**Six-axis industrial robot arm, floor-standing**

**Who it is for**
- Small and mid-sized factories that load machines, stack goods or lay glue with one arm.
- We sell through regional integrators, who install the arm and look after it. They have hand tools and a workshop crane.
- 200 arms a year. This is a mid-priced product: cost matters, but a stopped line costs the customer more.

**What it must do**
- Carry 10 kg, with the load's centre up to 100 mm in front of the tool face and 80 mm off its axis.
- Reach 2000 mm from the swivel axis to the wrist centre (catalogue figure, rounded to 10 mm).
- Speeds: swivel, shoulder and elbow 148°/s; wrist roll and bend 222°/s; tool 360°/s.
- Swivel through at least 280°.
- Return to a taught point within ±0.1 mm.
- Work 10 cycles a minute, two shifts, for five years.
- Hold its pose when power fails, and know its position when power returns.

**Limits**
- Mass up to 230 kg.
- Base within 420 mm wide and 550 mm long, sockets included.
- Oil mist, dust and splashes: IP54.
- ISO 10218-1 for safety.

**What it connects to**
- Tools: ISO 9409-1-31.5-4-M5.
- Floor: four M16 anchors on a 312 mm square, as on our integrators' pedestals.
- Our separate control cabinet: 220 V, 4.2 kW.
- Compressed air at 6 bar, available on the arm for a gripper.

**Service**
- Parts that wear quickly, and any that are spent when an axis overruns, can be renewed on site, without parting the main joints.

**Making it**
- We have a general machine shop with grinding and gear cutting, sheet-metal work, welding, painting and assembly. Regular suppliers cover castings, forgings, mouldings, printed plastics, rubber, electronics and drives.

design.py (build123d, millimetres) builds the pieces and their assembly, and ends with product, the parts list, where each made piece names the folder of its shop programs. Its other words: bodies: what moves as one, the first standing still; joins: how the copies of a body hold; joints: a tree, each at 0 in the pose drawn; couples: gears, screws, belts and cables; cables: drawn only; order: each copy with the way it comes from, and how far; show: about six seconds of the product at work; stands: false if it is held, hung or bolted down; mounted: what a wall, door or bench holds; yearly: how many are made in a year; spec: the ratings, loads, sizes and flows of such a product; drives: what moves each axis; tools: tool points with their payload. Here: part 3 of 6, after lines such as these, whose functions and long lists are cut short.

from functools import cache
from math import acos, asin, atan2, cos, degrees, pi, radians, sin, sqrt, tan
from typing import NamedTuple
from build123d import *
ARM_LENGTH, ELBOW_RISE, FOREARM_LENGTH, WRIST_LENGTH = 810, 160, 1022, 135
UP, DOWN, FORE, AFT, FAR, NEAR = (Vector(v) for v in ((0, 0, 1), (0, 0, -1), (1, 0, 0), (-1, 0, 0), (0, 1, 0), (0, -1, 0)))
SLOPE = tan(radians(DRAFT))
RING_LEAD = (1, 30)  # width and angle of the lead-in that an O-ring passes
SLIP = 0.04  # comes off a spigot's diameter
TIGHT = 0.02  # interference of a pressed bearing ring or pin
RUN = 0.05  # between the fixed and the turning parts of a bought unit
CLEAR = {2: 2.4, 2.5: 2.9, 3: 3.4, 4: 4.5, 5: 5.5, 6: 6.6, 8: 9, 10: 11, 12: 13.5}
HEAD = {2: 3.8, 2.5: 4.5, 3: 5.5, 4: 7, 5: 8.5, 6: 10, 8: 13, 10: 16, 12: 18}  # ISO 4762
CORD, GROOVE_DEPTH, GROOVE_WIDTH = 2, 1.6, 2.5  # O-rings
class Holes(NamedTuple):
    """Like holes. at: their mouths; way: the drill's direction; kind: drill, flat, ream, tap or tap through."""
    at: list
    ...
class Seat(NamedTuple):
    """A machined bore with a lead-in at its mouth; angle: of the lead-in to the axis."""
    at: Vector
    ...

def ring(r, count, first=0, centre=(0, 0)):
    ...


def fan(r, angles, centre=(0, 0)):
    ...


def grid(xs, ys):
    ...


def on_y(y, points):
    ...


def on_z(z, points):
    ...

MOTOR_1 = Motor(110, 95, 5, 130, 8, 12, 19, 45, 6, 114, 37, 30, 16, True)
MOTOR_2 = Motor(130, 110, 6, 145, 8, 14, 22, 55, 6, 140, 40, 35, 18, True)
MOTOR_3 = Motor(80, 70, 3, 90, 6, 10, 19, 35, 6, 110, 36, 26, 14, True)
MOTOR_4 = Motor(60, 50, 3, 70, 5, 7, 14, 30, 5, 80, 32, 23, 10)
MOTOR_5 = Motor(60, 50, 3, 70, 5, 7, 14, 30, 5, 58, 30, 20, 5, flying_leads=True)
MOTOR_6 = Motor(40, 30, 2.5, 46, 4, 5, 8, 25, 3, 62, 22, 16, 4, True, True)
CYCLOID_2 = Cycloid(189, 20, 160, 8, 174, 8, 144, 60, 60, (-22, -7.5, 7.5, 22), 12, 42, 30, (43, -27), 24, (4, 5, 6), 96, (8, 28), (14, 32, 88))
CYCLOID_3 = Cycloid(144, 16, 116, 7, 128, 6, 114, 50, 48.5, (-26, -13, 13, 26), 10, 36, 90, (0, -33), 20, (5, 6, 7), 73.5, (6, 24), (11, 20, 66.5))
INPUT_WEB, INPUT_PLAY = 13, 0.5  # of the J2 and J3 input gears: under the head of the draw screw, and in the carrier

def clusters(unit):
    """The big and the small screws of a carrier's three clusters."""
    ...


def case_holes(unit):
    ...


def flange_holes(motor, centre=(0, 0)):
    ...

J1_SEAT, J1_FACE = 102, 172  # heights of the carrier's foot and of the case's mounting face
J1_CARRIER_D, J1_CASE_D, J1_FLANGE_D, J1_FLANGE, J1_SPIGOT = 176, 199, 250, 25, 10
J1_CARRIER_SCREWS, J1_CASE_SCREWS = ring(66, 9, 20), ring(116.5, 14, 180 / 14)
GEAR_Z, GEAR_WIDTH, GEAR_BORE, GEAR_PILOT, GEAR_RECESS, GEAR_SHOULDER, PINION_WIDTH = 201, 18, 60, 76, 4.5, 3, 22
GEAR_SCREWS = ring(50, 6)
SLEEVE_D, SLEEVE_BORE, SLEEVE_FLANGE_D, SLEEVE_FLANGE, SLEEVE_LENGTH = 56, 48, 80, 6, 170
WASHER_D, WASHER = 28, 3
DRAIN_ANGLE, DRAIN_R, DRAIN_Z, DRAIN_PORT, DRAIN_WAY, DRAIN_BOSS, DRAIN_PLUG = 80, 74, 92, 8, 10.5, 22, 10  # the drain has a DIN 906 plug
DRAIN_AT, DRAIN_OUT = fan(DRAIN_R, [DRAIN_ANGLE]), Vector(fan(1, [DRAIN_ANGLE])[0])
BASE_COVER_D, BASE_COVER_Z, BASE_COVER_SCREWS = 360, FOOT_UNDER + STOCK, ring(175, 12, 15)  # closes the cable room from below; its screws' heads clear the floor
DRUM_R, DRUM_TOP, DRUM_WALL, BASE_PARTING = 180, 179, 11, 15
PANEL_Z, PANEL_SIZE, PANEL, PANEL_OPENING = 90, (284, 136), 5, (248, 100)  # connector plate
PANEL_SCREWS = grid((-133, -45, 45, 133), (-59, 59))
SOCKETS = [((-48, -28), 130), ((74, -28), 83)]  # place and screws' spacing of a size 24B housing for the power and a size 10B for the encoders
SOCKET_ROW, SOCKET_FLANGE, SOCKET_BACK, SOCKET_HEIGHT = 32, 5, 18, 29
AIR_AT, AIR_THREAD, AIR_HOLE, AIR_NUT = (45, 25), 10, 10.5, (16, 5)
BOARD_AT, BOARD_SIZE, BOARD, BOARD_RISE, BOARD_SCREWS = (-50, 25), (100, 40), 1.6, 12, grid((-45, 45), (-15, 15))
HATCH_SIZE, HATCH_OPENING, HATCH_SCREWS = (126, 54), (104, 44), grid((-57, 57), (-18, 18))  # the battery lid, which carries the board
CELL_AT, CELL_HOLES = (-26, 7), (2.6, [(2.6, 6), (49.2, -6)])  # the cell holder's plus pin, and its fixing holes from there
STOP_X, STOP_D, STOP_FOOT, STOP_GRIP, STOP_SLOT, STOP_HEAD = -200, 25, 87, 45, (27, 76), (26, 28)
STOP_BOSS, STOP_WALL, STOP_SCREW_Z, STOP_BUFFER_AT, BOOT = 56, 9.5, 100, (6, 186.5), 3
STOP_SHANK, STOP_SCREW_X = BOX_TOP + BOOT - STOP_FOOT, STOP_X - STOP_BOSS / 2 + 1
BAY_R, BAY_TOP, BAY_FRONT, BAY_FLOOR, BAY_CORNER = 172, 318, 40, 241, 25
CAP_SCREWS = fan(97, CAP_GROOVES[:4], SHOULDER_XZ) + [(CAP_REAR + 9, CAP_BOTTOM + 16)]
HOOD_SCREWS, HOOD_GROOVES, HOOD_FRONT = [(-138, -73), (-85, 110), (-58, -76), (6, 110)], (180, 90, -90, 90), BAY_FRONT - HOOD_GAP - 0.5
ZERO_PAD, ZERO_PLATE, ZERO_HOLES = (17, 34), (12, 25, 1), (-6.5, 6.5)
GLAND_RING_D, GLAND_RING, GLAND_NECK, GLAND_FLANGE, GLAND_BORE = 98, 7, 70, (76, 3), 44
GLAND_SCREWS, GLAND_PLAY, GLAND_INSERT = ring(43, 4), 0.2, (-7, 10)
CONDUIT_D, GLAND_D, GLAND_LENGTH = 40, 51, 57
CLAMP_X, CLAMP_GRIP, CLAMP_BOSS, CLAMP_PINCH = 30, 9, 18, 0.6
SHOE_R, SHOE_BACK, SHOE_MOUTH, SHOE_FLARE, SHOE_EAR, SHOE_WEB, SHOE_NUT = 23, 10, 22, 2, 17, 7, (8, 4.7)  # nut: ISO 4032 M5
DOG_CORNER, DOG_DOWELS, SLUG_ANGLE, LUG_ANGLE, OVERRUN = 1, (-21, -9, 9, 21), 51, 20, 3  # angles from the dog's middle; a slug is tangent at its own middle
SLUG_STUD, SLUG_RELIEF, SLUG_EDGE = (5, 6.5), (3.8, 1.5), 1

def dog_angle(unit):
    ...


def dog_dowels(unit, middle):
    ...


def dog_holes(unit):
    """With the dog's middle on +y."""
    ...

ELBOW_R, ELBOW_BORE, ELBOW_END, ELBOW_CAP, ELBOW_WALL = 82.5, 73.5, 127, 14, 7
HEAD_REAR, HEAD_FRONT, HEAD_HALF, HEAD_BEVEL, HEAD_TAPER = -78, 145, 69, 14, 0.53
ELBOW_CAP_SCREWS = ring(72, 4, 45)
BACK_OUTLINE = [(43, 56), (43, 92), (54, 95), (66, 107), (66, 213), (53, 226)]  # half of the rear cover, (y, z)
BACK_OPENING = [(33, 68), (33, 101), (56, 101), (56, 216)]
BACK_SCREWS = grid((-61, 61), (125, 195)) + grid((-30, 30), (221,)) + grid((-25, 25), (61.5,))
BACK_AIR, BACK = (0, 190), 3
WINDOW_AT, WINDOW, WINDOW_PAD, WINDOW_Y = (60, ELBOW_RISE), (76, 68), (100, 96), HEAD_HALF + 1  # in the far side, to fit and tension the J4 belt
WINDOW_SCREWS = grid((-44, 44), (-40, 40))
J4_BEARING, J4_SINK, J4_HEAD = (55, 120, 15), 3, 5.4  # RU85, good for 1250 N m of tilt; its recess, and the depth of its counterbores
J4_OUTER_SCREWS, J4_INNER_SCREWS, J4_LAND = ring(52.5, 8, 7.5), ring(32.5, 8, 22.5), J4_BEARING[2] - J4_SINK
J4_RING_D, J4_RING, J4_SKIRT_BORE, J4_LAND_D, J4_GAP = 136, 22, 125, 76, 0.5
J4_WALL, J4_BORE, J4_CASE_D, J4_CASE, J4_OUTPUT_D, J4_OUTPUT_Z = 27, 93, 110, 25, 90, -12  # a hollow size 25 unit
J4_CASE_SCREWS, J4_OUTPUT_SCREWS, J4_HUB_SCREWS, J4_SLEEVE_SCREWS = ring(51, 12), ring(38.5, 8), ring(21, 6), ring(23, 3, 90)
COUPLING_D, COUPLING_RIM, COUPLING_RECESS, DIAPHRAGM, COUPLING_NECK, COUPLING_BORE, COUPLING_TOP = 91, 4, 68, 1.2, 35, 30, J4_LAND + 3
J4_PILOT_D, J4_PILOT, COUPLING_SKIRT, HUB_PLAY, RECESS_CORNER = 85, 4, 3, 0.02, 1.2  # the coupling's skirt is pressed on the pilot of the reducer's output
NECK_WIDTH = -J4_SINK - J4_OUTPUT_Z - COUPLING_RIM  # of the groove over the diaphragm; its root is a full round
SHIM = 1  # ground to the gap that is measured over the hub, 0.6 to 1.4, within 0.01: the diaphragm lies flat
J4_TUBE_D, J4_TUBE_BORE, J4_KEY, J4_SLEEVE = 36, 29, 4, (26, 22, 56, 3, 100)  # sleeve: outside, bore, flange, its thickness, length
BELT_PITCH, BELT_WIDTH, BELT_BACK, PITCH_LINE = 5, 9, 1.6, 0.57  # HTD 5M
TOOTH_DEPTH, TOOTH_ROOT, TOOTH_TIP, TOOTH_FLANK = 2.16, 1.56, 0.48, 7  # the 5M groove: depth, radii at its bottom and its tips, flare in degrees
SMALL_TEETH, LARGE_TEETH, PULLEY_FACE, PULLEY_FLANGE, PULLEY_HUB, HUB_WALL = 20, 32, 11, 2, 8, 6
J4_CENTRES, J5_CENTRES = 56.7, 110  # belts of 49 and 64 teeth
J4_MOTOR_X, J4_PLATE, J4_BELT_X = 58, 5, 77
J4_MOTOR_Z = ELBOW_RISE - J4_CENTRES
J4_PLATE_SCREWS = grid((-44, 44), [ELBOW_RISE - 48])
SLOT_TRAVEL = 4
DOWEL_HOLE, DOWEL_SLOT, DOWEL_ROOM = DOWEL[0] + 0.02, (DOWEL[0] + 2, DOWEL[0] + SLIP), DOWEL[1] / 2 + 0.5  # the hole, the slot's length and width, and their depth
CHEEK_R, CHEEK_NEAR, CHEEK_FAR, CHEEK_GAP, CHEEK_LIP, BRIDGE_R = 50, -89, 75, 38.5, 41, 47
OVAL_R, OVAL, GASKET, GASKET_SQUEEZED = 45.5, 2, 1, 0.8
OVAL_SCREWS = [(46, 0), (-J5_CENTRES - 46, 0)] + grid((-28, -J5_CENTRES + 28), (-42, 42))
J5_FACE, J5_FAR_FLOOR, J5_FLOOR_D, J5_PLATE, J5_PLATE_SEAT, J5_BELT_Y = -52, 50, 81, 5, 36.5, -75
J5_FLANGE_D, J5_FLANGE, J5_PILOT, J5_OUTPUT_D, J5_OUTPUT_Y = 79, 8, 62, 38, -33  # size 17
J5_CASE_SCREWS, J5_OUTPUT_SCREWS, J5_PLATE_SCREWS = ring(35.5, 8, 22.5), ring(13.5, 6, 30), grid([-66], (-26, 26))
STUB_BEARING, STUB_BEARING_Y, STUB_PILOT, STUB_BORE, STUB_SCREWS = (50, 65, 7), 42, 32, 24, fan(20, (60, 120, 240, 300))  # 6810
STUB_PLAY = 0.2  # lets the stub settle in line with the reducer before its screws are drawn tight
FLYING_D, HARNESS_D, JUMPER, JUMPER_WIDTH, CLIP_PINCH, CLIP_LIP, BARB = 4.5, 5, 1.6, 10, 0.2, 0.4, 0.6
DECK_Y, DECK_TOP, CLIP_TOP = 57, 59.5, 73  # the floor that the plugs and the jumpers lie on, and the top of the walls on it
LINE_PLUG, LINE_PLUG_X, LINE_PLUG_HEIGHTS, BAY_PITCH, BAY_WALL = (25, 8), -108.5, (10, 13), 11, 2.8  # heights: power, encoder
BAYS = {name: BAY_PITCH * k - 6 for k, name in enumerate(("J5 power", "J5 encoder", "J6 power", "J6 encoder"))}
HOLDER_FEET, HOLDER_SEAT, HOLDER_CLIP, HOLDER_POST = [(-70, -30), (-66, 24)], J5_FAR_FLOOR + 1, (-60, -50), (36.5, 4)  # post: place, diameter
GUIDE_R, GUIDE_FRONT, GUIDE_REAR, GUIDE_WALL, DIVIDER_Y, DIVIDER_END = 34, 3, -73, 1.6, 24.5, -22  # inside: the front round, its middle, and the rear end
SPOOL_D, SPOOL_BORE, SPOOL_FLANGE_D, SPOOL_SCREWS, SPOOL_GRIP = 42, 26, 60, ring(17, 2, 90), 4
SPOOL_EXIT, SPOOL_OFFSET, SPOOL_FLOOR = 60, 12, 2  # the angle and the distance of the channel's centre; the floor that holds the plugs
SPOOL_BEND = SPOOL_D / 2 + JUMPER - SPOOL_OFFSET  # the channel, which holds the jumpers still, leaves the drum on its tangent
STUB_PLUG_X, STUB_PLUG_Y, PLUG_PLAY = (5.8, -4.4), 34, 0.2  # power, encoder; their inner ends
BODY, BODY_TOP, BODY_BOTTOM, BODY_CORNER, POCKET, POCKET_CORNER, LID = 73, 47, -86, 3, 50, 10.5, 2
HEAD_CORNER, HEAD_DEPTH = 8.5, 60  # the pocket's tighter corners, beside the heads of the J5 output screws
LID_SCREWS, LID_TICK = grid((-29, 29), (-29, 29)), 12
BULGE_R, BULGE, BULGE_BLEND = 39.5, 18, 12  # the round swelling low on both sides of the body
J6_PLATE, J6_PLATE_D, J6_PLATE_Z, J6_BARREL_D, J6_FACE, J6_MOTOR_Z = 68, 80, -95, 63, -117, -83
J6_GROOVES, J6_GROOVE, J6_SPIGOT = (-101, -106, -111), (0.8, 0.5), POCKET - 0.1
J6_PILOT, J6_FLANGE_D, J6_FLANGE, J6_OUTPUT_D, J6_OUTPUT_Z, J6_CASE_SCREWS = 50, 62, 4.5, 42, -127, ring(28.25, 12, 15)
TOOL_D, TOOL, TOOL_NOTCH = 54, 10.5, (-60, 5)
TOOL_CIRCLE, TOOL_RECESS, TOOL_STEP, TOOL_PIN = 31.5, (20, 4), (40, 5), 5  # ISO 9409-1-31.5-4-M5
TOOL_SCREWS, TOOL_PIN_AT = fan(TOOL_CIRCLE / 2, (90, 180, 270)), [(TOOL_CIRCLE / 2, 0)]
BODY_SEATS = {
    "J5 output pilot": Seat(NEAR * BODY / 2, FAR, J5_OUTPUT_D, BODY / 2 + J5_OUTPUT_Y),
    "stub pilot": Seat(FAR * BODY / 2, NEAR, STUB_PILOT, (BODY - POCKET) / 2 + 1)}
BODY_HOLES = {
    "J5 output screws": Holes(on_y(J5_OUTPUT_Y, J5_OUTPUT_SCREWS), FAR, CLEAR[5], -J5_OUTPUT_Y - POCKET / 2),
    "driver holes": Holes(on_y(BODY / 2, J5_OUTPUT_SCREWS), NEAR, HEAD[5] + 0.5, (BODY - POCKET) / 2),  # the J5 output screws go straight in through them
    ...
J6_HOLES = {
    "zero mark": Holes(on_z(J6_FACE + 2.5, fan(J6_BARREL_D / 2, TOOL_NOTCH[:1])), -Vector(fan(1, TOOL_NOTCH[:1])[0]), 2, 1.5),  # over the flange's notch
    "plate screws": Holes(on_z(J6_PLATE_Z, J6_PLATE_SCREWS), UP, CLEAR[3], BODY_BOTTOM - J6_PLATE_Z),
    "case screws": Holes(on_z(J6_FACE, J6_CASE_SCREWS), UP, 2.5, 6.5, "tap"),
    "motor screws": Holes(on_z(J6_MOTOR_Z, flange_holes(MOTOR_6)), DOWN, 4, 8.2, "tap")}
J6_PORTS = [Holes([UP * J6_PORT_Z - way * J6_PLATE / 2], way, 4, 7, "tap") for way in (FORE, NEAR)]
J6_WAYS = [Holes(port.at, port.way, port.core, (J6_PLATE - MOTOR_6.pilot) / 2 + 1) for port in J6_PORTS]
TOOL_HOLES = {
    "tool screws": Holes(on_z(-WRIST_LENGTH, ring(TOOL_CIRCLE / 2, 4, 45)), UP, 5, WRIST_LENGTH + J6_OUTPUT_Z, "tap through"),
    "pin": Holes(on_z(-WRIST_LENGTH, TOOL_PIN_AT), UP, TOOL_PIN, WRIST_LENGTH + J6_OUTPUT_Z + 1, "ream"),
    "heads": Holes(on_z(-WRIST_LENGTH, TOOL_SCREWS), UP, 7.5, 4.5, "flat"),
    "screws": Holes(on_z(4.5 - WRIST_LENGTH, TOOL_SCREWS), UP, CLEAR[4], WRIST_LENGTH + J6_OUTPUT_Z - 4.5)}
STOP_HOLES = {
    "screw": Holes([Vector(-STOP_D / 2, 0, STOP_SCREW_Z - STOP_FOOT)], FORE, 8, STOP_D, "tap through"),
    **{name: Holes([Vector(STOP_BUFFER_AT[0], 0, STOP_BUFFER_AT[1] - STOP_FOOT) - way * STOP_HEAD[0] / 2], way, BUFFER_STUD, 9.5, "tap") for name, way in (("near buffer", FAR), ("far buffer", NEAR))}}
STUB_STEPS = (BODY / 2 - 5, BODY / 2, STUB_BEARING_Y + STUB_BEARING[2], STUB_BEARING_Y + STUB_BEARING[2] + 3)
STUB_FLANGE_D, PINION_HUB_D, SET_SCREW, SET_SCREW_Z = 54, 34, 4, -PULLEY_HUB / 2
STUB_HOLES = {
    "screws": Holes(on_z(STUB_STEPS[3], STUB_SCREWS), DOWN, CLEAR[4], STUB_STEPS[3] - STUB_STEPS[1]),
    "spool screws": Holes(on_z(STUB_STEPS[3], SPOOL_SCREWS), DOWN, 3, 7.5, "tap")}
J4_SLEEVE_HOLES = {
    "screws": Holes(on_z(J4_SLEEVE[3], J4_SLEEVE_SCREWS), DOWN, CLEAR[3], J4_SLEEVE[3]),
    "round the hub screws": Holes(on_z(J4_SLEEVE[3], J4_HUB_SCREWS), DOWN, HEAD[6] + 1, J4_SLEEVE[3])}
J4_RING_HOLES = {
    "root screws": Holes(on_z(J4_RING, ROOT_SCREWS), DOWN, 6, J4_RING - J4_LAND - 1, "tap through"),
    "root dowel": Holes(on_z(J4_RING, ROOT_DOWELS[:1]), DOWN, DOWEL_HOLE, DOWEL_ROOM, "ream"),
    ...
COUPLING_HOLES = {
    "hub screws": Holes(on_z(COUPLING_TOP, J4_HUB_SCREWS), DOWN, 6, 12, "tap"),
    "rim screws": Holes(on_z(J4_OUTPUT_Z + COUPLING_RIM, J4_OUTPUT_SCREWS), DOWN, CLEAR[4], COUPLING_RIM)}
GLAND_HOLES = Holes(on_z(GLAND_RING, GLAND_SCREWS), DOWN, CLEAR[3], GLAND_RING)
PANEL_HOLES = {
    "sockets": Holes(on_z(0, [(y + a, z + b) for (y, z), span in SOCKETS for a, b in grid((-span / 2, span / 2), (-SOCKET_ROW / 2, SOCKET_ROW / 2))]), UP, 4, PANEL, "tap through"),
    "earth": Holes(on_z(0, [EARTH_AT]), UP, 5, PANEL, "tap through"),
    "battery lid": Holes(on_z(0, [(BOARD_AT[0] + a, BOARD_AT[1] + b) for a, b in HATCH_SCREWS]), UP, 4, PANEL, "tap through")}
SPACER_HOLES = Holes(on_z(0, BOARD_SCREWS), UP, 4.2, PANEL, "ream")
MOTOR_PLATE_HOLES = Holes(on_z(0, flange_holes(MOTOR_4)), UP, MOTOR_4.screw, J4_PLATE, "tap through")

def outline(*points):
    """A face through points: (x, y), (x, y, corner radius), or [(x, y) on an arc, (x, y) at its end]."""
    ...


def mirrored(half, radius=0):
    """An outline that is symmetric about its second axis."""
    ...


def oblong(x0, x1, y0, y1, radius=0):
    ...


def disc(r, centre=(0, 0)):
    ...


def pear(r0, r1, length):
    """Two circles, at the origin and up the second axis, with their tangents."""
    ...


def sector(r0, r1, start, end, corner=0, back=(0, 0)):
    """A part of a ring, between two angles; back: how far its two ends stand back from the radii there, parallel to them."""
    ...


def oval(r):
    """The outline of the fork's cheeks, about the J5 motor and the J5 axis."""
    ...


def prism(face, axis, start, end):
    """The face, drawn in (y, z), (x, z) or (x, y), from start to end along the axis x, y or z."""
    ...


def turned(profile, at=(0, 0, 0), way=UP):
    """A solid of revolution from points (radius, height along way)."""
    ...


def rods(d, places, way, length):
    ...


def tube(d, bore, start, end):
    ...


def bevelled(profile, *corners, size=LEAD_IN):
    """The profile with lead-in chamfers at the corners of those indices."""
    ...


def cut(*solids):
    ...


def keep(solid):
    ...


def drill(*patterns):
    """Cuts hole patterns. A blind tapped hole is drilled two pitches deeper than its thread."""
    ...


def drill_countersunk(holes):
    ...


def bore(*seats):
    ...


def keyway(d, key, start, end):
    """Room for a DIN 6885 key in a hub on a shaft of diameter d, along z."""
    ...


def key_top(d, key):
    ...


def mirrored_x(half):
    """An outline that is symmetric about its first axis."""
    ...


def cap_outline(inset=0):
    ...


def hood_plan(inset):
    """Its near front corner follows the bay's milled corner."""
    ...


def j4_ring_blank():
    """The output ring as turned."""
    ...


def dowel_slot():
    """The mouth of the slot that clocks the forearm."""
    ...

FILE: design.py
def make_j4_output_ring():
    """The black ring: a cup over the bearing, whose inner ring it sits on."""
    with BuildPart() as part:
        add(j4_ring_blank())
        cut(tube(J4_SKIRT_BORE, J4_LAND_D, J4_LAND, J4_LAND + 1))
        drill(*J4_RING_HOLES.values())
        extrude(dowel_slot(), DOWEL_ROOM, dir=DOWN, mode=Mode.SUBTRACT)
    return part.part


def coupling_blank():
    """The coupling before its neck is grooved and its recess is rounded."""
    hub, rim, hole = (J4_BEARING[0] - HUB_PLAY) / 2, COUPLING_D / 2, COUPLING_BORE / 2
    edge, face = J4_OUTPUT_Z - COUPLING_SKIRT, J4_OUTPUT_Z + COUPLING_RIM
    with BuildPart() as part:
        add(turned(bevelled([(hole, edge), (rim, edge), (rim, face), (hub, face), (hub, COUPLING_TOP), (hole, COUPLING_TOP)], 4)))
        bore(Seat(UP * edge, UP, J4_PILOT_D - TIGHT, COUPLING_SKIRT))
        cut(tube(COUPLING_RECESS, 0, J4_OUTPUT_Z, face - DIAPHRAGM))
    return part.part


def make_j4_coupling():
    """Skirt and hub are ground in one chucking, and so centre the reducer on the bearing before its case is screwed down; the diaphragm keeps tilt and thrust off it."""
    face, root, out = J4_OUTPUT_Z + COUPLING_RIM, (COUPLING_NECK + NECK_WIDTH) / 2, COUPLING_D / 2
    with BuildPart() as part:
        add(coupling_blank())
        fillet(part.edges().filter_by(GeomType.CIRCLE).filter_by_position(Axis.Z, face - DIAPHRAGM, face - DIAPHRAGM).sort_by(SortBy.RADIUS)[-1], RECESS_CORNER)
        cut(turned([(out, face), (out, -J4_SINK), (root, -J4_SINK), [(COUPLING_NECK / 2, face + NECK_WIDTH / 2), (root, face)]]))
        drill(*COUPLING_HOLES.values())
    return part.part


def make_j4_sleeve():
    d, inner, flange_d, flange, length = J4_SLEEVE
    with BuildPart() as part:
        add(turned(bevelled([(inner / 2, -length), (d / 2 - 0.05, -length), (d / 2 - 0.05, 0), (flange_d / 2, 0), (flange_d / 2, flange), (inner / 2, flange)], 0, 1, 5)))
        drill(*J4_SLEEVE_HOLES.values())
    return part.part


def make_j5_stub():
    pilot, seat, (a, b, c, d) = (STUB_PILOT - STUB_PLAY) / 2, (STUB_BEARING[0] + TIGHT) / 2, STUB_STEPS
    with BuildPart() as part:
        add(turned(bevelled([(STUB_BORE / 2, a), (pilot, a), (pilot, b), (seat, b), (seat, c), (STUB_FLANGE_D / 2, c), (STUB_FLANGE_D / 2, d), (STUB_BORE / 2, d)], 0, 1, 3, 7)))
        drill(*STUB_HOLES.values())
    return part.part


def make_gland_ring():
    """Clamps the gland's flange on its seal; the conduit swivels in the gland."""
    neck, recess, depth = (GLAND_NECK + GLAND_PLAY) / 2, (GLAND_FLANGE[0] + GLAND_PLAY) / 2, GLAND_FLANGE[1] + GASKET_SQUEEZED
    with BuildPart() as part:
        add(turned(bevelled([(recess, 0), (GLAND_RING_D / 2, 0), (GLAND_RING_D / 2, GLAND_RING), (neck, GLAND_RING), (neck, depth), (recess, depth)], 0, 2)))
        drill_countersunk(GLAND_HOLES)
    return part.part


def pulley_radius(teeth):
    return teeth * BELT_PITCH / 2 / pi - PITCH_LINE


def set_screw_hole(shaft):
    return Holes([Vector(0, shaft / 2 + HUB_WALL, SET_SCREW_Z)], NEAR, SET_SCREW, HUB_WALL + 0.5, "tap through")


def groove_flank(teeth):
    """Half of a 5M groove on +x: its bottom, both ends of the straight flank, and the middle and the end of the tip's round."""
    r, (along, across) = pulley_radius(teeth), (Vector(p) for p in fan(1, (TOOTH_FLANK, TOOTH_FLANK + 90)))
    centre = Vector(r - TOOTH_DEPTH + TOOTH_ROOT, 0)
    beside = centre + across * (TOOTH_ROOT + TOOTH_TIP)
    length = sqrt(beside.dot(along) ** 2 - beside.length ** 2 + (r - TOOTH_TIP) ** 2) - beside.dot(along)
    tip, foot = beside + along * length, centre + across * TOOTH_ROOT
    points = Vector(r - TOOTH_DEPTH, 0), foot, foot + along * length, tip + (tip.normalized() - across).normalized() * TOOTH_TIP, tip.normalized() * r
    return [(p.X, p.Y) for p in points]


def groove_outline(teeth):
    bottom, *left = groove_flank(teeth)
    right, outside = [(x, -y) for x, y in left], pulley_radius(teeth) + 1
    return outline(left[3], [left[2], left[1]], left[0], [bottom, right[0]], right[1], [right[2], right[3]], (outside, right[3][1]), (outside, left[3][1]))


def pulley_blank(teeth, shaft, hub):
    """A pulley as turned, with z = 0 on its flange's back."""
    r, length, boss = pulley_radius(teeth), PULLEY_FLANGE + PULLEY_FACE, shaft / 2 + HUB_WALL
    back = [(0, -hub), (boss, -hub), (boss, 0)] if hub else [(0, 0)]
    with BuildPart() as part:
        add(turned(back + [(r + 2.5, 0), (r + 2.5, PULLEY_FLANGE), (r, PULLEY_FLANGE), (r, length), (0, length)]))
        bore(Seat(UP * length, DOWN, shaft, length + hub))
    return part.part


def pulley(teeth, shaft, key, hub):
    """An HTD 5M pulley with one flange; its mate's flange guides the belt's other edge. A hub takes the set screw, clear of the belt."""
    with BuildPart() as part:
        add(pulley_blank(teeth, shaft, hub))
        with BuildSketch(Plane.XY.offset(PULLEY_FLANGE)):
            with PolarLocations(0, teeth):
                add(groove_outline(teeth))
        extrude(amount=PULLEY_FACE, mode=Mode.SUBTRACT)
        cut(keyway(shaft, key, -hub, PULLEY_FLANGE + PULLEY_FACE))
        if hub:
            drill(set_screw_hole(shaft))
    return part.part


@cache
def make_small_pulley():
    return pulley(SMALL_TEETH, MOTOR_4.shaft, MOTOR_4.key, PULLEY_HUB)


def make_large_pulley():
    return pulley(LARGE_TEETH, J4_TUBE_D, J4_KEY, PULLEY_HUB)


def make_input_pulley():
    """An end screw clamps it against the shoulder of the J5 wave generator."""
    return pulley(SMALL_TEETH, MOTOR_5.shaft, MOTOR_5.key, 0)


def stop_blank():
    """The stop pin as turned, with z = 0 on its foot."""
    r, corner, top = (STOP_D - SLIP) / 2, STOP_HEAD[0] * 0.68, STOP_SHANK + STOP_HEAD[1]
    return turned(bevelled([(0, 0), (r, 0), (r, STOP_SHANK), (corner, STOP_SHANK), (corner, top), (0, top)], 1, size=1))


def make_stop_block():
    with BuildPart() as part:
        add(stop_blank())
        keep(prism(centred((STOP_HEAD[0], STOP_HEAD[0])), "z", 0, STOP_SHANK + STOP_HEAD[1]))
        drill(*STOP_HOLES.values())
    return part.part


def dog_outline(unit):
    return sector(unit.body_d / 2 + 0.5, unit.dog_r, 90 - SLUG_ANGLE, 90 + SLUG_ANGLE, DOG_CORNER, [unit.slug[1] / 2] * 2)


def stop_dog(unit):
    """Stands on the reducer's flange under three of its screws; four hardened dowels take the blow, and each end has a slug."""
    with BuildPart() as part:
        extrude(dog_outline(unit), unit.dog, dir=UP)
        drill(*dog_holes(unit).values())
    return part.part


def make_j2_stop_dog():
    return stop_dog(CYCLOID_2)


def make_j3_stop_dog():
    return stop_dog(CYCLOID_3)


def slug_blank(unit):
    """A slug before its thread is relieved, with z = 0 on the dog's end."""
    (d, length, _), (stud_d, stud_length) = unit.slug, SLUG_STUD
    return turned(bevelled([(0, -stud_length), (stud_d / 2, -stud_length), (stud_d / 2, 0), (d / 2, 0), (d / 2, length), (0, length)], 1, 4, size=SLUG_EDGE))


def stop_slug(unit):
    with BuildPart() as part:
        add(slug_blank(unit))
        cut(tube(SLUG_STUD[0] + 1, SLUG_RELIEF[0], -SLUG_RELIEF[1], 0))
    return part.part


@cache
def make_j2_stop_slug():
    return stop_slug(CYCLOID_2)


@cache
def make_j3_stop_slug():
    return stop_slug(CYCLOID_3)


def body_foot():
    """The body's outline with its two swellings."""
    with BuildSketch() as sketch:
        RectangleRounded(BODY, BODY, BODY_CORNER)
        add(disc(BULGE_R) & centred((BODY - 2, 2 * BULGE_R + 2)))
        fillet([v for v in sketch.vertices() if abs(v.X) < BODY / 4], BULGE_BLEND)
    return sketch.face()


def make_wrist_body():
    with BuildPart() as part:
        with BuildSketch(Plane.XY.offset(BODY_BOTTOM)):
            RectangleRounded(BODY, BODY, BODY_CORNER)
        extrude(amount=BODY_TOP - BODY_BOTTOM)
        add(prism(body_foot(), "z", BODY_BOTTOM, BODY_BOTTOM + BULGE))
        cut(prism(centred((POCKET, POCKET), POCKET_CORNER), "z", BODY_BOTTOM, BODY_TOP), prism(centred((POCKET, POCKET), HEAD_CORNER), "z", BODY_TOP - HEAD_DEPTH, BODY_TOP))
        bore(*BODY_SEATS.values())
        drill(*BODY_HOLES.values())
    return part.part


def j6_blank():
    """The J6 housing as turned."""
    r = J6_BARREL_D / 2
    with BuildPart() as part:
        add(turned([(0, J6_FACE), (r, J6_FACE), (r, J6_PLATE_Z), (J6_PLATE_D / 2, J6_PLATE_Z), (J6_PLATE_D / 2, J6_MOTOR_Z), (0, J6_MOTOR_Z)]))
        cut(*[tube(2 * r + 1, 2 * (r - J6_GROOVE[1]), z, z + J6_GROOVE[0]) for z in J6_GROOVES])
        bore(Seat(UP * J6_FACE, UP, J6_PILOT, J6_PLATE_Z - J6_FACE, *RING_LEAD), Seat(UP * J6_MOTOR_Z, DOWN, MOTOR_6.pilot, J6_MOTOR_Z - J6_PLATE_Z))
    return part.part


def make_j6_housing():
    with BuildPart() as part:
        add(j6_blank())
        keep(prism(centred((J6_PLATE, J6_PLATE)), "z", J6_FACE, BODY_BOTTOM).fuse(prism(centred((J6_SPIGOT, J6_SPIGOT), POCKET_CORNER), "z", BODY_BOTTOM, J6_MOTOR_Z)))
        drill(*J6_WAYS)
        drill(*J6_HOLES.values(), *J6_PORTS)
    return part.part


def make_tool_flange():
    """Its face is ISO 9409-1-31.5-4-M5."""
    r, face, top, (step_d, step) = TOOL_D / 2, -WRIST_LENGTH, TOOL - WRIST_LENGTH, TOOL_STEP
    profile = bevelled([(6, face), (step_d / 2, face), (step_d / 2, face + step), (r, face + step), (r, top), (6, top)], 3)
    with BuildPart() as part:
        add(turned(bevelled(profile, 1, size=0.2)))  # the step's lead-in stays clear of the pockets
        bore(Seat(UP * face, UP, *TOOL_RECESS), Seat(UP * top, DOWN, J6_OUTPUT_D, top - J6_OUTPUT_Z))
        cut(*rods(TOOL_NOTCH[1], on_z(face, fan(r + 1, TOOL_NOTCH[:1])), UP, TOOL))  # zero notch
        drill(*TOOL_HOLES.values())
    return part.part


# ================================================================ pieces sintered from nylon powder
def lead_clip(channel):
    """Cuts a channel that pinches the two jumpers, side by side, under a pair of lips; channel(width) gives its outline."""
    width, lips = 2 * JUMPER - CLIP_PINCH, DECK_TOP + JUMPER_WIDTH + 0.5
    cut(prism(channel(width), "z", DECK_TOP, lips), prism(channel(width - 2 * CLIP_LIP), "z", lips, CLIP_TOP))


def guide_outline(grow=0):
    """The room of the jumpers' free turn: round the spool, and back to a half round that ends on the divider."""
    r, rear_r = GUIDE_R + grow, (GUIDE_R + DIVIDER_Y) / 2
    rear = GUIDE_REAR + rear_r
    return outline((GUIDE_FRONT, -r), [(GUIDE_FRONT + r, 0), (GUIDE_FRONT, r)], (DIVIDER_END, r), (DIVIDER_END, DIVIDER_Y + grow), (rear, DIVIDER_Y + grow),
                   [(GUIDE_REAR - grow, rear_r - GUIDE_R), (rear, -r)])


def bay_barb(y, side, height):
    edge, under = y + side * (BAY_PITCH - BAY_WALL) / 2, DECK_TOP + height + 0.1
    return prism(outline((edge, under), (edge - side * BARB, under), (edge - side * BARB, under + 0.4), (edge, under + 1.9)), "x", LINE_PLUG_X - 6, LINE_PLUG_X + 6)

def make_plug_holder():
    """Four bays that the plugs snap into, a comb that grips the harness, and the clip and the guide of the jumpers."""
    (clip_rear, clip_front), (top_x, top_y), (post_x, post_d) = HOLDER_CLIP, HOLDER_FEET[0], HOLDER_POST
    rear, front = LINE_PLUG_X - LINE_PLUG[0] / 2 - PLUG_PLAY, LINE_PLUG_X + LINE_PLUG[0] / 2 + PLUG_PLAY
    walls = [y - BAY_PITCH / 2 for y in BAYS.values()] + [BAYS["J6 encoder"] + BAY_PITCH / 2]
    low, high, edge = walls[0] - BAY_WALL / 2, walls[-1] + BAY_WALL / 2, GUIDE_R + GUIDE_WALL
    floor = outline((rear - 3, low), (LINE_PLUG_X - 6, low), (top_x - 8, -edge, 4), (GUIDE_FRONT, -edge), [(GUIDE_FRONT + edge, 0), (GUIDE_FRONT, edge)], (clip_rear, edge), (top_x, high), (rear - 3, high))
    window = outline((front + 4, 9 + top_y / 1.5, 3), (GUIDE_REAR - GUIDE_WALL, top_y / 1.5, 3), (GUIDE_REAR - GUIDE_WALL, 12, 3), (front + 4, 12, 3))
    with BuildPart() as part:
        add(prism(floor.cut(window, disc(SPOOL_FLANGE_D / 2 + 1)), "z", DECK_Y, DECK_TOP))
        add([*rods(9, on_z(HOLDER_SEAT, HOLDER_FEET), UP, DECK_Y - HOLDER_SEAT), *rods(post_d, [(post_x, 0, J5_FAR_FLOOR)], UP, DECK_Y - J5_FAR_FLOOR)])
        add([prism(centred((12, BAY_WALL)).translate((LINE_PLUG_X, y)), "z", DECK_TOP, DECK_TOP + LINE_PLUG_HEIGHTS[1] + 2) for y in walls])
        add([bay_barb(y, side, LINE_PLUG_HEIGHTS[k % 2]) for k, y in enumerate(BAYS.values()) for side in (-1, 1)])
        add([prism(oblong(rear - 3, rear, low, high), "z", DECK_TOP, DECK_TOP + 10), prism(oblong(front, front + 2, low, high), "z", DECK_TOP, DECK_TOP + 1.5)])
        cut(*[prism(centred((8, HARNESS_D - CLIP_PINCH)).translate((rear, y)), "z", DECK_TOP + 2, CLIP_TOP) for y in BAYS.values()])
        add([prism(guide_outline(GUIDE_WALL), "z", DECK_TOP, CLIP_TOP), prism(oblong(clip_rear, clip_front, DIVIDER_Y - 4, edge), "z", DECK_TOP, CLIP_TOP),
             prism(oblong(clip_front, DIVIDER_END, GUIDE_R, edge), "z", DECK_TOP, CLIP_TOP)])
        cut(prism(guide_outline(), "z", DECK_TOP, CLIP_TOP))
        lead_clip(lambda width: centred((clip_front - clip_rear, width)).translate(((clip_rear + clip_front) / 2, GUIDE_R - JUMPER + CLIP_PINCH / 2)))
        drill(Holes(on_z(DECK_TOP, HOLDER_FEET), DOWN, CLEAR[3], DECK_TOP - HOLDER_SEAT))
    return part.part


def make_lead_spool():
    """Turns with the wrist. Its floor holds the plugs of the J6 leads; it grips the jumpers under a pair of lips, and winds them on as the wrist bends up."""
    face, (centre,) = STUB_STEPS[3], fan(SPOOL_OFFSET, [SPOOL_EXIT])
    with BuildPart() as part:
        add([tube(SPOOL_D, 0, face, CLIP_TOP), tube(SPOOL_FLANGE_D, 0, DECK_Y, DECK_TOP)])
        add(prism(sector(SPOOL_BEND - JUMPER, SPOOL_BEND + JUMPER + GUIDE_WALL, SPOOL_EXIT - 90, SPOOL_EXIT, 0.6).translate(centre), "z", DECK_TOP, CLIP_TOP))
        cut(tube(SPOOL_BORE, 0, face + SPOOL_FLOOR, CLIP_TOP), *rods(HEAD[4] + 1.5, on_z(face, STUB_SCREWS), UP, DECK_Y - face))
        cut(*[prism(centred((LINE_PLUG[1] + 2 * PLUG_PLAY, height + 2 * PLUG_PLAY)).translate((x, 0)), "z", face, face + SPOOL_FLOOR) for x, height in zip(STUB_PLUG_X, LINE_PLUG_HEIGHTS)])
        lead_clip(lambda width: sector(SPOOL_BEND - width / 2, SPOOL_BEND + width / 2, SPOOL_EXIT - 150, SPOOL_EXIT + 1).translate(centre))
        drill(Holes(on_z(CLIP_TOP, SPOOL_SCREWS), DOWN, HEAD[3] + 0.5, CLIP_TOP - face - SPOOL_GRIP, "flat"), Holes(on_z(face, SPOOL_SCREWS), UP, CLEAR[3], SPOOL_GRIP))
    return part.part


@cache
def make_conduit_shoe():
    """Half of a clamp, with its mouth toward +z; it flares, so that the conduit bends over no edge."""
    r, end, land = (CONDUIT_D - CLAMP_PINCH) / 2, CLAMP_X + 7, SHOE_BACK / 2
    flare = [(r + SHOE_FLARE / 4, (land + SHOE_MOUTH) / 2), (r + SHOE_FLARE, SHOE_MOUTH)]
    with BuildPart() as part:
        add([tube(2 * SHOE_R, 0, -SHOE_BACK, SHOE_MOUTH), prism(oblong(-end, end, -SHOE_BACK, SHOE_BACK, 3), "y", -SHOE_EAR, 0)])
        keep(prism(oblong(-end, end, -SHOE_R, 0), "z", -SHOE_BACK, SHOE_MOUTH))
        cut(turned([(0, -SHOE_BACK), (r + 1, -SHOE_BACK), (r, -land), (r, land), flare, (0, SHOE_MOUTH)]))
        drill(Holes(on_y(0, grid((-CLAMP_X, CLAMP_X), [0])), NEAR, CLEAR[5], SHOE_EAR))
        cut(*[prism(outline(*ring((SHOE_NUT[0] + 0.3) / sqrt(3), 6, 90, (x, 0))), "y", -SHOE_EAR, -SHOE_WEB) for x in (-CLAMP_X, CLAMP_X)])
    return part.part


# ================================================================ pieces cut from sheet
def holed(face, d, points):
    return face.cut(*[disc(d / 2, p) for p in points])


def slot(centre, d, angle):
    return pear(d / 2, d / 2, SLOT_TRAVEL).translate((0, -SLOT_TRAVEL / 2)).rotate(Axis.Z, angle).translate(centre)


def plate(face, thickness, *patterns):
    with BuildPart() as part:
        extrude(face, thickness, dir=UP)
        if patterns:
            drill(*patterns)
    return part.part


def oval_blank():
    with BuildSketch() as sketch:
        add(oval(OVAL_R))
        with Locations(*OVAL_SCREWS[:2]):
            Circle(3.8)
    return holed(sketch.face(), CLEAR[3], OVAL_SCREWS)


def oval_gasket_blank():
    return oval_blank().cut(holed(oval(CHEEK_LIP + 0.5), 9, OVAL_SCREWS))


def back_blank():
    return holed(holed(mirrored(BACK_OUTLINE, 3), CLEAR[4], BACK_SCREWS), AIR_HOLE, [BACK_AIR])


def back_gasket_blank():
    return back_blank().cut(mirrored(BACK_OPENING, 5))


def centred(size, radius=0):
    return oblong(-size[0] / 2, size[0] / 2, -size[1] / 2, size[1] / 2, radius)


def panel_blank():
    cutouts = [centred((span - 22, SOCKET_ROW + 3), 2).translate(at) for at, span in SOCKETS]
    return holed(centred(PANEL_SIZE, 6), CLEAR[5], PANEL_SCREWS).cut(disc(AIR_HOLE / 2, AIR_AT), centred(HATCH_OPENING, 2).translate(BOARD_AT), *cutouts)


def panel_gasket_blank():
    return holed(centred(PANEL_SIZE, 6), CLEAR[5], PANEL_SCREWS).cut(centred(PANEL_OPENING, 8))


def hatch_blank():
    return holed(centred(HATCH_SIZE, 4), CLEAR[4], HATCH_SCREWS)


def hatch_gasket_blank():
    return hatch_blank().cut(centred(HATCH_OPENING, 2))


def belt_cover_blank():
    return holed(centred(WINDOW_PAD, 8), CLEAR[4], WINDOW_SCREWS)


def belt_gasket_blank():
    return belt_cover_blank().cut(centred(WINDOW, 8))


def base_cover_blank():
    return holed(disc(BASE_COVER_D / 2), CLEAR[4], BASE_COVER_SCREWS)


def base_cover_gasket_blank():
    return base_cover_blank().cut(disc(DRUM_R - DRUM_WALL))


def rim_gasket(outer, inner, d, places):
    """A band under a cast cover's rim, with an ear round each screw."""
    return holed(outer, CLEAR[d], places).cut(max(holed(inner, 3 * d + 2, places).faces(), key=lambda face: face.area))


def cap_gasket_blank():
    return rim_gasket(cap_outline(0.3), cap_outline(9), 5, CAP_SCREWS)


def hood_gasket_blank():
    return rim_gasket(*((disc(BAY_R - inset) & hood_plan(inset)).face() for inset in (0.3, 8)), 5, HOOD_SCREWS)


def elbow_cap_gasket_blank():
    return rim_gasket(disc(ELBOW_R - ELBOW_END * SLOPE - 0.3), disc(ELBOW_BORE), 4, ELBOW_CAP_SCREWS)


def lid_gasket_blank():
    return lid_blank().cut(centred((POCKET, POCKET), HEAD_CORNER))


def boot_blank():
    """Stretched over the stop pin; it covers the slot."""
    return holed(centred((STOP_SLOT[0] + 14, STOP_SLOT[1] + 14), 16), STOP_D - 1.5, [(0, 0)])


def lid_blank():
    return holed(centred((BODY, BODY), BODY_CORNER), CLEAR[3], LID_SCREWS)


def j4_plate_blank():
    """About the motor's axis; the slots tension the belt."""
    ears = [(y, z - J4_MOTOR_Z) for y, z in J4_PLATE_SCREWS]
    y, z = ears[1]
    face = mirrored([(31, -31), (31, z - 10), (y + 8, z - 10), (y + 8, z + 10), (31, 31)], 4)
    return holed(face, MOTOR_4.pilot + 0.4, [(0, 0)]).cut(*[slot(p, CLEAR[6], 0) for p in ears])


def j5_plate_blank():
    """About the motor's axis; the slots tension the belt."""
    ears = [(x + J5_CENTRES, z) for x, z in J5_PLATE_SCREWS]
    side, half, front = MOTOR_5.frame / 2, 34, ears[0][0] + 9
    face = mirrored_x([(front, half, 4), (side + 4, half), (side - 4, side), (-side, side, 6)])
    return holed(face, MOTOR_5.pilot + 0.4, [(0, 0)]).cut(*[slot(p, CLEAR[4], 90) for p in ears])


def washer_blank():
    return holed(disc(WASHER_D / 2), CLEAR[6], [(0, 0)])


def shim_blank():
    return holed(holed(disc(J4_BEARING[0] / 2 - 1), COUPLING_BORE, [(0, 0)]), CLEAR[6], J4_HUB_SCREWS)


def zero_blank():
    return holed(centred(ZERO_PLATE, 1), CLEAR[2], [(0, z) for z in ZERO_HOLES])


def make_oval_cover():
    return plate(oval_blank(), OVAL)


def make_oval_gasket():
    return plate(oval_gasket_blank(), GASKET)


def make_elbow_cover():
    return plate(back_blank(), BACK)


def make_elbow_gasket():
    return plate(back_gasket_blank(), GASKET)


def make_connector_plate():
    return plate(panel_blank(), PANEL, *PANEL_HOLES.values())


def make_connector_gasket():
    return plate(panel_gasket_blank(), GASKET)


def make_battery_lid():
    return plate(hatch_blank(), PANEL, SPACER_HOLES)


def make_battery_lid_gasket():
    return plate(hatch_gasket_blank(), GASKET)


def make_belt_cover():
    return plate(belt_cover_blank(), BACK)


def make_belt_cover_gasket():
    return plate(belt_gasket_blank(), GASKET)


def make_base_cover():
    return plate(base_cover_blank(), BACK)


def make_base_cover_gasket():
    return plate(base_cover_gasket_blank(), GASKET)


def make_shoulder_cap_gasket():
    return plate(cap_gasket_blank(), GASKET)


def make_hood_gasket():
    return plate(hood_gasket_blank(), GASKET)


def make_elbow_cap_gasket():
    return plate(elbow_cap_gasket_blank(), GASKET)


def make_wrist_lid_gasket():
    return plate(lid_gasket_blank(), GASKET)


def make_stop_boot():
    return plate(boot_blank(), BOOT)


def make_wrist_lid():
    with BuildPart() as part:
        extrude(lid_blank(), LID, dir=UP)
        with Locations((0, (BODY - LID_TICK) / 2, LID)):
            Box(0.3, LID_TICK, 0.6, mode=Mode.SUBTRACT)  # zero tick of J5
    return part.part


def make_j4_motor_plate():
    return plate(j4_plate_blank(), J4_PLATE, MOTOR_PLATE_HOLES)


def make_j5_motor_plate():
    return plate(j5_plate_blank(), J5_PLATE, MOTOR_PLATE_HOLES)


def make_shaft_washer():
    return plate(washer_blank(), WASHER)


def make_j4_shim():
    return plate(shim_blank(), SHIM)


def make_zero_plate():
    """The engraved ticks of a pair line up at the axis's zero."""
    width, _, thickness = ZERO_PLATE
    with BuildPart() as part:
        extrude(zero_blank(), thickness, dir=UP)
        with Locations((0, 0, thickness)):
            Box(width, 0.3, 0.6, mode=Mode.SUBTRACT)
    return part.part


def make_battery_board():
    d, places = CELL_HOLES
    return plate(holed(holed(centred(BOARD_SIZE), 3.2, BOARD_SCREWS), d, [Vector(CELL_AT) + p for p in places]), BOARD)


# ================================================================ bought units: mounting faces and outer sizes
def face_groove(r, z, way):
    """For an O-ring in a face at height z; way: into the metal."""
    return tube(2 * r + GROOVE_WIDTH, 2 * r - GROOVE_WIDTH, *sorted((z, z + way * GROOVE_DEPTH)))


def spigot_groove(d, z):
    return tube(d + 1, d - 2 * GROOVE_DEPTH, z - GROOVE_WIDTH / 2, z + GROOVE_WIDTH / 2)


def motor_ring(m):
    return m.pilot / 2 + 2.5


def plug_box(m, which):
    """A motor's power (0) or encoder (1) plug, or the outlet of its flying lead: its extent out from the axis, across, and along."""
    width, start, length = min(m.frame * 0.17, 20), m.stator + m.brake * which, (m.brake, m.encoder)[which]
    side, middle = (-1, 1)[which] * m.frame * 0.1, start + length / 2
    along = (start + 1, start + 9) if m.flying_leads else (middle - width * 0.6, middle + width * 0.6)
    return (m.frame * 0.25, m.frame / 2 + m.plug), (side - width / 2, side + width / 2), along


def plug(m, which):
    out, across, along = plug_box(m, which)
    return prism(oblong(*out, *across, 1), "z", *along)


def motor_stator(m):
    """The flange's face is z = 0, and the shaft points down."""
    half, journal, gap = m.frame / 2, m.shaft / 2 + 2.5 + RUN, m.frame * 0.27 + 0.5
    with BuildPart() as part:
        with BuildSketch():
            RectangleRounded(m.frame, m.frame, m.frame * (0.17 if m.frame > 120 else 0.1))
        extrude(amount=m.stator)
        notch = HEAD[m.screw] / 2 + 0.6
        cut(*[prism(oblong(m.circle / 2 / sqrt(2) - notch, half + notch, m.circle / 2 / sqrt(2) - notch, half + notch, notch), "z", m.flange, m.stator).rotate(Axis.Z, a) for a in range(0, 360, 90)])
        add(turned(bevelled([(0, -m.pilot_length), (m.pilot / 2 - SLIP / 2, -m.pilot_length), (m.pilot / 2 - SLIP / 2, 0), (0, 0)], 1)))
        cut(turned([(0, -10), (journal, -10), (journal, m.flange + 3), (gap, m.flange + 3), (gap, m.stator - 8), (journal, m.stator - 8), (journal, m.stator), (0, m.stator)]))
        drill(Holes(on_z(0, flange_holes(m)), UP, CLEAR[m.screw], m.flange))
        if m.sealed:
            cut(face_groove(motor_ring(m), 0, 1))
    return part.part


def motor_rotor(m, end_screw=None):
    shaft, journal, magnets, end = m.shaft / 2 - 0.01, m.shaft / 2 + 2.5, m.frame * 0.27, -m.shaft_length
    low, high, shoulder, tail = m.flange + 3 + RUN, m.stator - 8 - RUN, -m.pilot_length - 1, m.stator + m.brake
    with BuildPart() as part:
        add(turned(bevelled([(0, end), (shaft, end), (shaft, shoulder), (journal, shoulder), (journal, low), (magnets, low), (magnets, high), (journal, high), (journal, tail - 2), (3, tail - 2), (3, tail + 8), (0, tail + 8)], 1)))
        add(prism(oblong(0, key_top(m.shaft, m.key), 0.01 - m.key / 2, m.key / 2 - 0.01), "z", end + 2, end * 0.35))
        if end_screw:
            drill(end_screw)
    return part.part


def motor_brake(m):
    """Spring-applied, released by 24 V."""
    with BuildPart() as part:
        add([tube(m.circle - HEAD[m.screw] - 2, 0, m.stator, m.stator + m.brake), plug(m, 0)])
        cut(tube(m.shaft + 5 + 2 * RUN, 0, m.stator, m.stator + m.brake))
    return part.part


def motor_encoder(m):
    low, r = m.stator + m.brake, m.frame * 0.32 + 4
    with BuildPart() as part:
        add([turned([(0, low), (r, low), (r, low + m.encoder, 3), (0, low + m.encoder)]), plug(m, 1)])
        cut(tube(6 + 2 * RUN, 0, low, low + 9))
    return part.part


def cycloid_sizes(u):
    """Radii of the main bearings' outside and bore, and the heights of their outer faces."""
    outer = u.body_d / 2 - 6.5
    return outer, outer - 9.5, 3 - u.spigot, u.length - 18


def case_dowels(u):
    """Reamed to order, for the stop dog."""
    d, length = u.dog_dowel
    return Holes(on_z(u.flange, dog_dowels(u, dog_angle(u))), DOWN, d - TIGHT, length / 2, "ream")


def cycloid_case(u):
    outer, _, low, high = cycloid_sizes(u)
    r = u.body_d / 2 - SLIP / 2
    with BuildPart() as part:
        add(turned(bevelled([(outer, -u.spigot), (r, -u.spigot), (r, 0), (u.flange_d / 2, 0), (u.flange_d / 2, u.flange), (r, u.flange), (r, high), (outer, high),
                             (outer, high - 10), (outer - 4, high - 10), (outer - 4, low + 10), (outer, low + 10)], 1)))
        cut(spigot_groove(u.body_d, -u.spigot / 2))
        drill(Holes(on_z(0, case_holes(u)), UP, CLEAR[u.screw], u.flange), case_dowels(u))
    return part.part


def cycloid_bearing(u):
    """One of the angular contact pair that carries the axis."""
    outer, inner, *_ = cycloid_sizes(u)
    return tube(2 * outer, 2 * (inner + RUN), 0, 10)


def carrier_holes(u):
    big, small = clusters(u)
    return [Holes(on_z(u.length, big), DOWN, u.big, u.big + 7, "tap"), Holes(on_z(u.length, small), DOWN, u.screw, u.screw + 5, "tap")]


def carrier_ring(u):
    return u.output_d / 2 - 3.5


def input_d(m):
    return m.shaft + 14


def cycloid_carrier(u, m):
    _, inner, low, high = cycloid_sizes(u)
    r, hole = u.output_d / 2 - SLIP / 2, input_d(m) / 2 + INPUT_PLAY
    with BuildPart() as part:
        add(turned(bevelled([(0, u.length), (r, u.length), (r, high + 1), (inner + 4, high + 1), (inner + 4, high + RUN), (inner, high + RUN), (inner, low - RUN), (inner + 4, low - RUN), (inner + 4, -u.spigot),
                             (hole, -u.spigot), (hole, high + 2), (0, high + 2)], 1)))
        cut(face_groove(carrier_ring(u), u.length, -1), *rods(6, on_z(u.length, [u.grease]), DOWN, u.length + u.spigot))
        drill(*carrier_holes(u))
    return part.part


def cycloid_input(u, m, gap, screw):
    """The input gear, which is drawn onto the motor's shaft and goes in with it; gap: from the motor's flange to the case's mounting face."""
    top, end, seat = -m.pilot_length - 1.5, -gap - cycloid_sizes(u)[3], -m.shaft_length - INPUT_WEB
    with BuildPart() as part:
        add(tube(input_d(m), CLEAR[screw], end, top))
        bore(Seat(UP * top, DOWN, m.shaft, m.shaft_length + top), Seat(UP * end, UP, HEAD[screw] + 2, seat - end))
        cut(keyway(m.shaft, m.key, -m.shaft_length, top))
    return part.part


J1_BEARING, J1_BEARING_Z, J1_RING_R, J1_HOLLOW = (160, 184, 14), (J1_SEAT + 11, J1_FACE - 8), 45, 71
J1_CARRIER_HOLES = Holes(on_z(J1_SEAT, J1_CARRIER_SCREWS), UP, 12, 24, "tap")
J1_INPUT_HOLES = Holes(on_z(GEAR_Z, GEAR_SCREWS), DOWN, 6, 11, "tap")
END_SCREWS = {j: Holes([DOWN * m.shaft_length], UP, d, depth, "tap") for j, m, d, depth in (("J1", MOTOR_1, 6, 16), ("J2", MOTOR_2, 8, 16), ("J3", MOTOR_3, 6, 16), ("J6", MOTOR_6, 3, 8))}


def make_j1_reducer_case():
    r, outer, (low, high), width, top = (J1_CASE_D - SLIP) / 2, J1_BEARING[1] / 2, J1_BEARING_Z, J1_BEARING[2], J1_FACE + J1_SPIGOT
    with BuildPart() as part:
        add(turned(bevelled([(outer, top), (r, top), (r, J1_FACE), (J1_FLANGE_D / 2, J1_FACE), (J1_FLANGE_D / 2, J1_FACE - J1_FLANGE), (r, J1_FACE - J1_FLANGE), (r, low), (outer, low),
                             (outer, low + width), (outer - 5, low + width), (outer - 5, high), (outer, high)], 1)))
        cut(spigot_groove(J1_CASE_D, J1_FACE + J1_SPIGOT / 2))
        drill(Holes(on_z(J1_FACE, J1_CASE_SCREWS), DOWN, CLEAR[10], J1_FLANGE))
    return part.part


def make_j1_reducer_carrier():
    r, inner, low, high, hole = (J1_CARRIER_D - SLIP) / 2, J1_BEARING[0] / 2, J1_BEARING_Z[0] - RUN, J1_BEARING_Z[1] + J1_BEARING[2] + RUN, J1_HOLLOW / 2
    with BuildPart() as part:
        add(turned(bevelled([(SLEEVE_D / 2 + 1, J1_SEAT), (r, J1_SEAT), (r, low - 1), (inner + 5, low - 1), (inner + 5, low), (inner, low), (inner, high), (inner + 5, high), (inner + 5, high + 3),
                             (hole, high + 3), (hole, 145 + RUN), (hole + 4, 145 + RUN), (hole + 4, 130 - RUN), (SLEEVE_D / 2 + 1, 130 - RUN)], 1)))
        cut(face_groove(J1_RING_R, J1_SEAT, 1))
        for out, face, level in ((DRAIN_OUT, J1_SEAT, J1_BEARING_Z[0] + J1_BEARING[2] + DRAIN_PORT / 2), (-DRAIN_OUT, high + 3, J1_BEARING_Z[1] - DRAIN_PORT / 2)):  # grease ways
            cut(*rods(DRAIN_PORT, [out * DRAIN_R + UP * min(face, level)], UP, abs(face - level)))
            cut(*rods(DRAIN_PORT - 1, [out * (DRAIN_R - DRAIN_PORT / 2) + UP * level], out, inner - DRAIN_R + DRAIN_PORT))
        drill(J1_CARRIER_HOLES)
    return part.part


def make_j1_main_bearing():
    inside, outside, width = J1_BEARING
    return tube(outside, inside + 2 * RUN, 0, width)


def make_j1_reducer_input():
    r, inner, pilot = J1_HOLLOW / 2 - RUN, GEAR_BORE / 2, (GEAR_PILOT - SLIP) / 2
    with BuildPart() as part:
        add(turned(bevelled([(inner, GEAR_Z + 4), (pilot, GEAR_Z + 4), (pilot, GEAR_Z), (57, GEAR_Z), (57, GEAR_Z - 17), (r, GEAR_Z - 17), (r, 145), (r + 3.5, 145), (r + 3.5, 130), (inner, 130)], 1)))
        drill(J1_INPUT_HOLES)
    return part.part


J4_OUTPUT_HOLES = Holes(on_z(J4_OUTPUT_Z, J4_OUTPUT_SCREWS), DOWN, 4, 8, "tap")
J4_INNER_HOLES = Holes(on_z(J4_LAND, J4_INNER_SCREWS), DOWN, 5, J4_BEARING[2], "tap through")


def j4_bearing_ring(outer):
    # z = 0 on the elbow's front; the rollers are drawn as a ridge on the inner ring
    (d, outside, width), low, high = J4_BEARING, -J4_SINK, J4_LAND
    pitch = (d + outside) / 2 - 2.5
    with BuildPart() as part:
        if outer:
            add([tube(outside, pitch + 8, low, high), tube(outside, pitch + 2 * RUN, low + 0.5, high - 0.5)])
            cut(tube(pitch + 4 + 2 * RUN, 0, low + 5 - RUN, high - 5 + RUN))
            drill(Holes(on_z(high, J4_OUTER_SCREWS), DOWN, 9.5, J4_HEAD, "flat"), Holes(on_z(low, J4_OUTER_SCREWS), UP, CLEAR[5], width - J4_HEAD))
        else:
            add([tube(pitch - 8, d, low, high), tube(pitch, d, low + 0.5, high - 0.5), tube(pitch + 4, d, low + 5, high - 5)])
            drill(J4_INNER_HOLES)
    return part.part


def make_j4_flexspline():
    """The fixed flange, with the flexspline and the outer ring of the unit's own bearing."""
    back, front, hole, inner = -J4_WALL - J4_CASE, -J4_WALL, J4_TUBE_D / 2 + RUN, J4_OUTPUT_D / 2 + RUN
    with BuildPart() as part:
        add(turned([(hole, back), (J4_CASE_D / 2, back), (J4_CASE_D / 2, front), (inner, front), (inner, front - 5), (inner + 2, front - 5), (inner + 2, front - 13), (inner, front - 13), (inner, back + 6), (hole, back + 6)]))
        drill(Holes(on_z(back, J4_CASE_SCREWS), UP, CLEAR[4], J4_CASE))
    return part.part


def make_j4_circular_spline():
    """The output, with its ground pilot."""
    r, hole, back, ridge = J4_OUTPUT_D / 2, J4_TUBE_D / 2 + RUN, 7 - J4_WALL - J4_CASE, (-J4_WALL - 5 - RUN, -J4_WALL - 13 + RUN)
    pilot, step = J4_PILOT_D / 2, J4_OUTPUT_Z - J4_PILOT
    with BuildPart() as part:
        add(turned(bevelled([(hole, J4_OUTPUT_Z), (pilot, J4_OUTPUT_Z), (pilot, step), (r, step), (r, ridge[0]), (r + 2, ridge[0]), (r + 2, ridge[1]), (r, ridge[1]), (r, back), (30, back),
                             (30, J4_OUTPUT_Z - 6), (hole, J4_OUTPUT_Z - 6)], 1)))
        drill(J4_OUTPUT_HOLES)
    return part.part

def make_j4_wave_generator():
    r, inner, end, low, high = J4_TUBE_D / 2 - 0.01, J4_TUBE_BORE / 2, J4_BELT_X - HEAD_FRONT - 7, 6 - J4_WALL - J4_CASE + RUN, J4_OUTPUT_Z - 6 - RUN
    with BuildPart() as part:
        add(turned(bevelled([(inner, end), (r, end), (r, low), (30 - RUN, low), (30 - RUN, high), (r, high), (r, J4_OUTPUT_Z - 1), (inner, J4_OUTPUT_Z - 1)], 1)))
        add(prism(oblong(inner + 1, key_top(J4_TUBE_D, J4_KEY), 0.01 - J4_KEY / 2, J4_KEY / 2 - 0.01), "z", end + 2, end + 20))
    return part.part


J5_OUTPUT_HOLES = Holes(on_z(J5_FACE - J5_OUTPUT_Y, J5_OUTPUT_SCREWS), UP, 5, 10, "tap")
J5_SHOULDER = J5_FACE - J5_BELT_Y - PULLEY_FACE + BELT_WIDTH / 2 + 0.5
J5_END_SCREW = Holes([UP * (J5_SHOULDER + PULLEY_FACE + PULLEY_FLANGE - 0.5)], DOWN, 6, 15, "tap")


def make_j5_reducer_case():
    """z = 0 on its seat in the near cheek, +z outward."""
    pilot, shaft = (J5_PILOT - SLIP) / 2, MOTOR_5.shaft / 2 + RUN
    with BuildPart() as part:
        add(turned(bevelled([(21, -12.5), (pilot, -12.5), (pilot, 0), (J5_FLANGE_D / 2, 0), (J5_FLANGE_D / 2, J5_FLANGE), (28, J5_FLANGE), (28, 13), (shaft, 13), (shaft, 9), (22, 9), (22, -4), (27, -4), (27, -10), (21, -10)], 1)))
        drill(Holes(on_z(0, J5_CASE_SCREWS), UP, CLEAR[4], J5_FLANGE))
    return part.part


def make_j5_reducer_output():
    r, face = (J5_OUTPUT_D - SLIP) / 2, J5_FACE - J5_OUTPUT_Y
    with BuildPart() as part:
        add(turned(bevelled([(0, face), (r, face), (r, -10 + RUN), (23 - RUN, -10 + RUN), (23 - RUN, -4 - RUN), (22 - RUN, -4 - RUN), (22 - RUN, 8), (21, 8), (21, -RUN), (0, -RUN)], 1)))
        drill(J5_OUTPUT_HOLES)
    return part.part


def make_j5_wave_generator():
    r, end = MOTOR_5.shaft / 2 - 0.01, J5_END_SCREW.at[0].Z
    with BuildPart() as part:
        add(turned(bevelled([(0, end), (r, end), (r, J5_SHOULDER), (r + 2, J5_SHOULDER), (r + 2, 13.5), (r, 13.5), (r, 9 - RUN), (21 - RUN, 9 - RUN), (21 - RUN, 0), (0, 0)], 1)))
        add(prism(oblong(r - 2, key_top(MOTOR_5.shaft, MOTOR_5.key), 0.01 - MOTOR_5.key / 2, MOTOR_5.key / 2 - 0.01), "z", J5_SHOULDER + 1, end - 1))
        drill(J5_END_SCREW)
    return part.part


J6_OUTPUT_HOLES, J6_WEB = Holes(on_z(J6_OUTPUT_Z, TOOL_SCREWS), UP, 4, 8.5, "tap"), 2
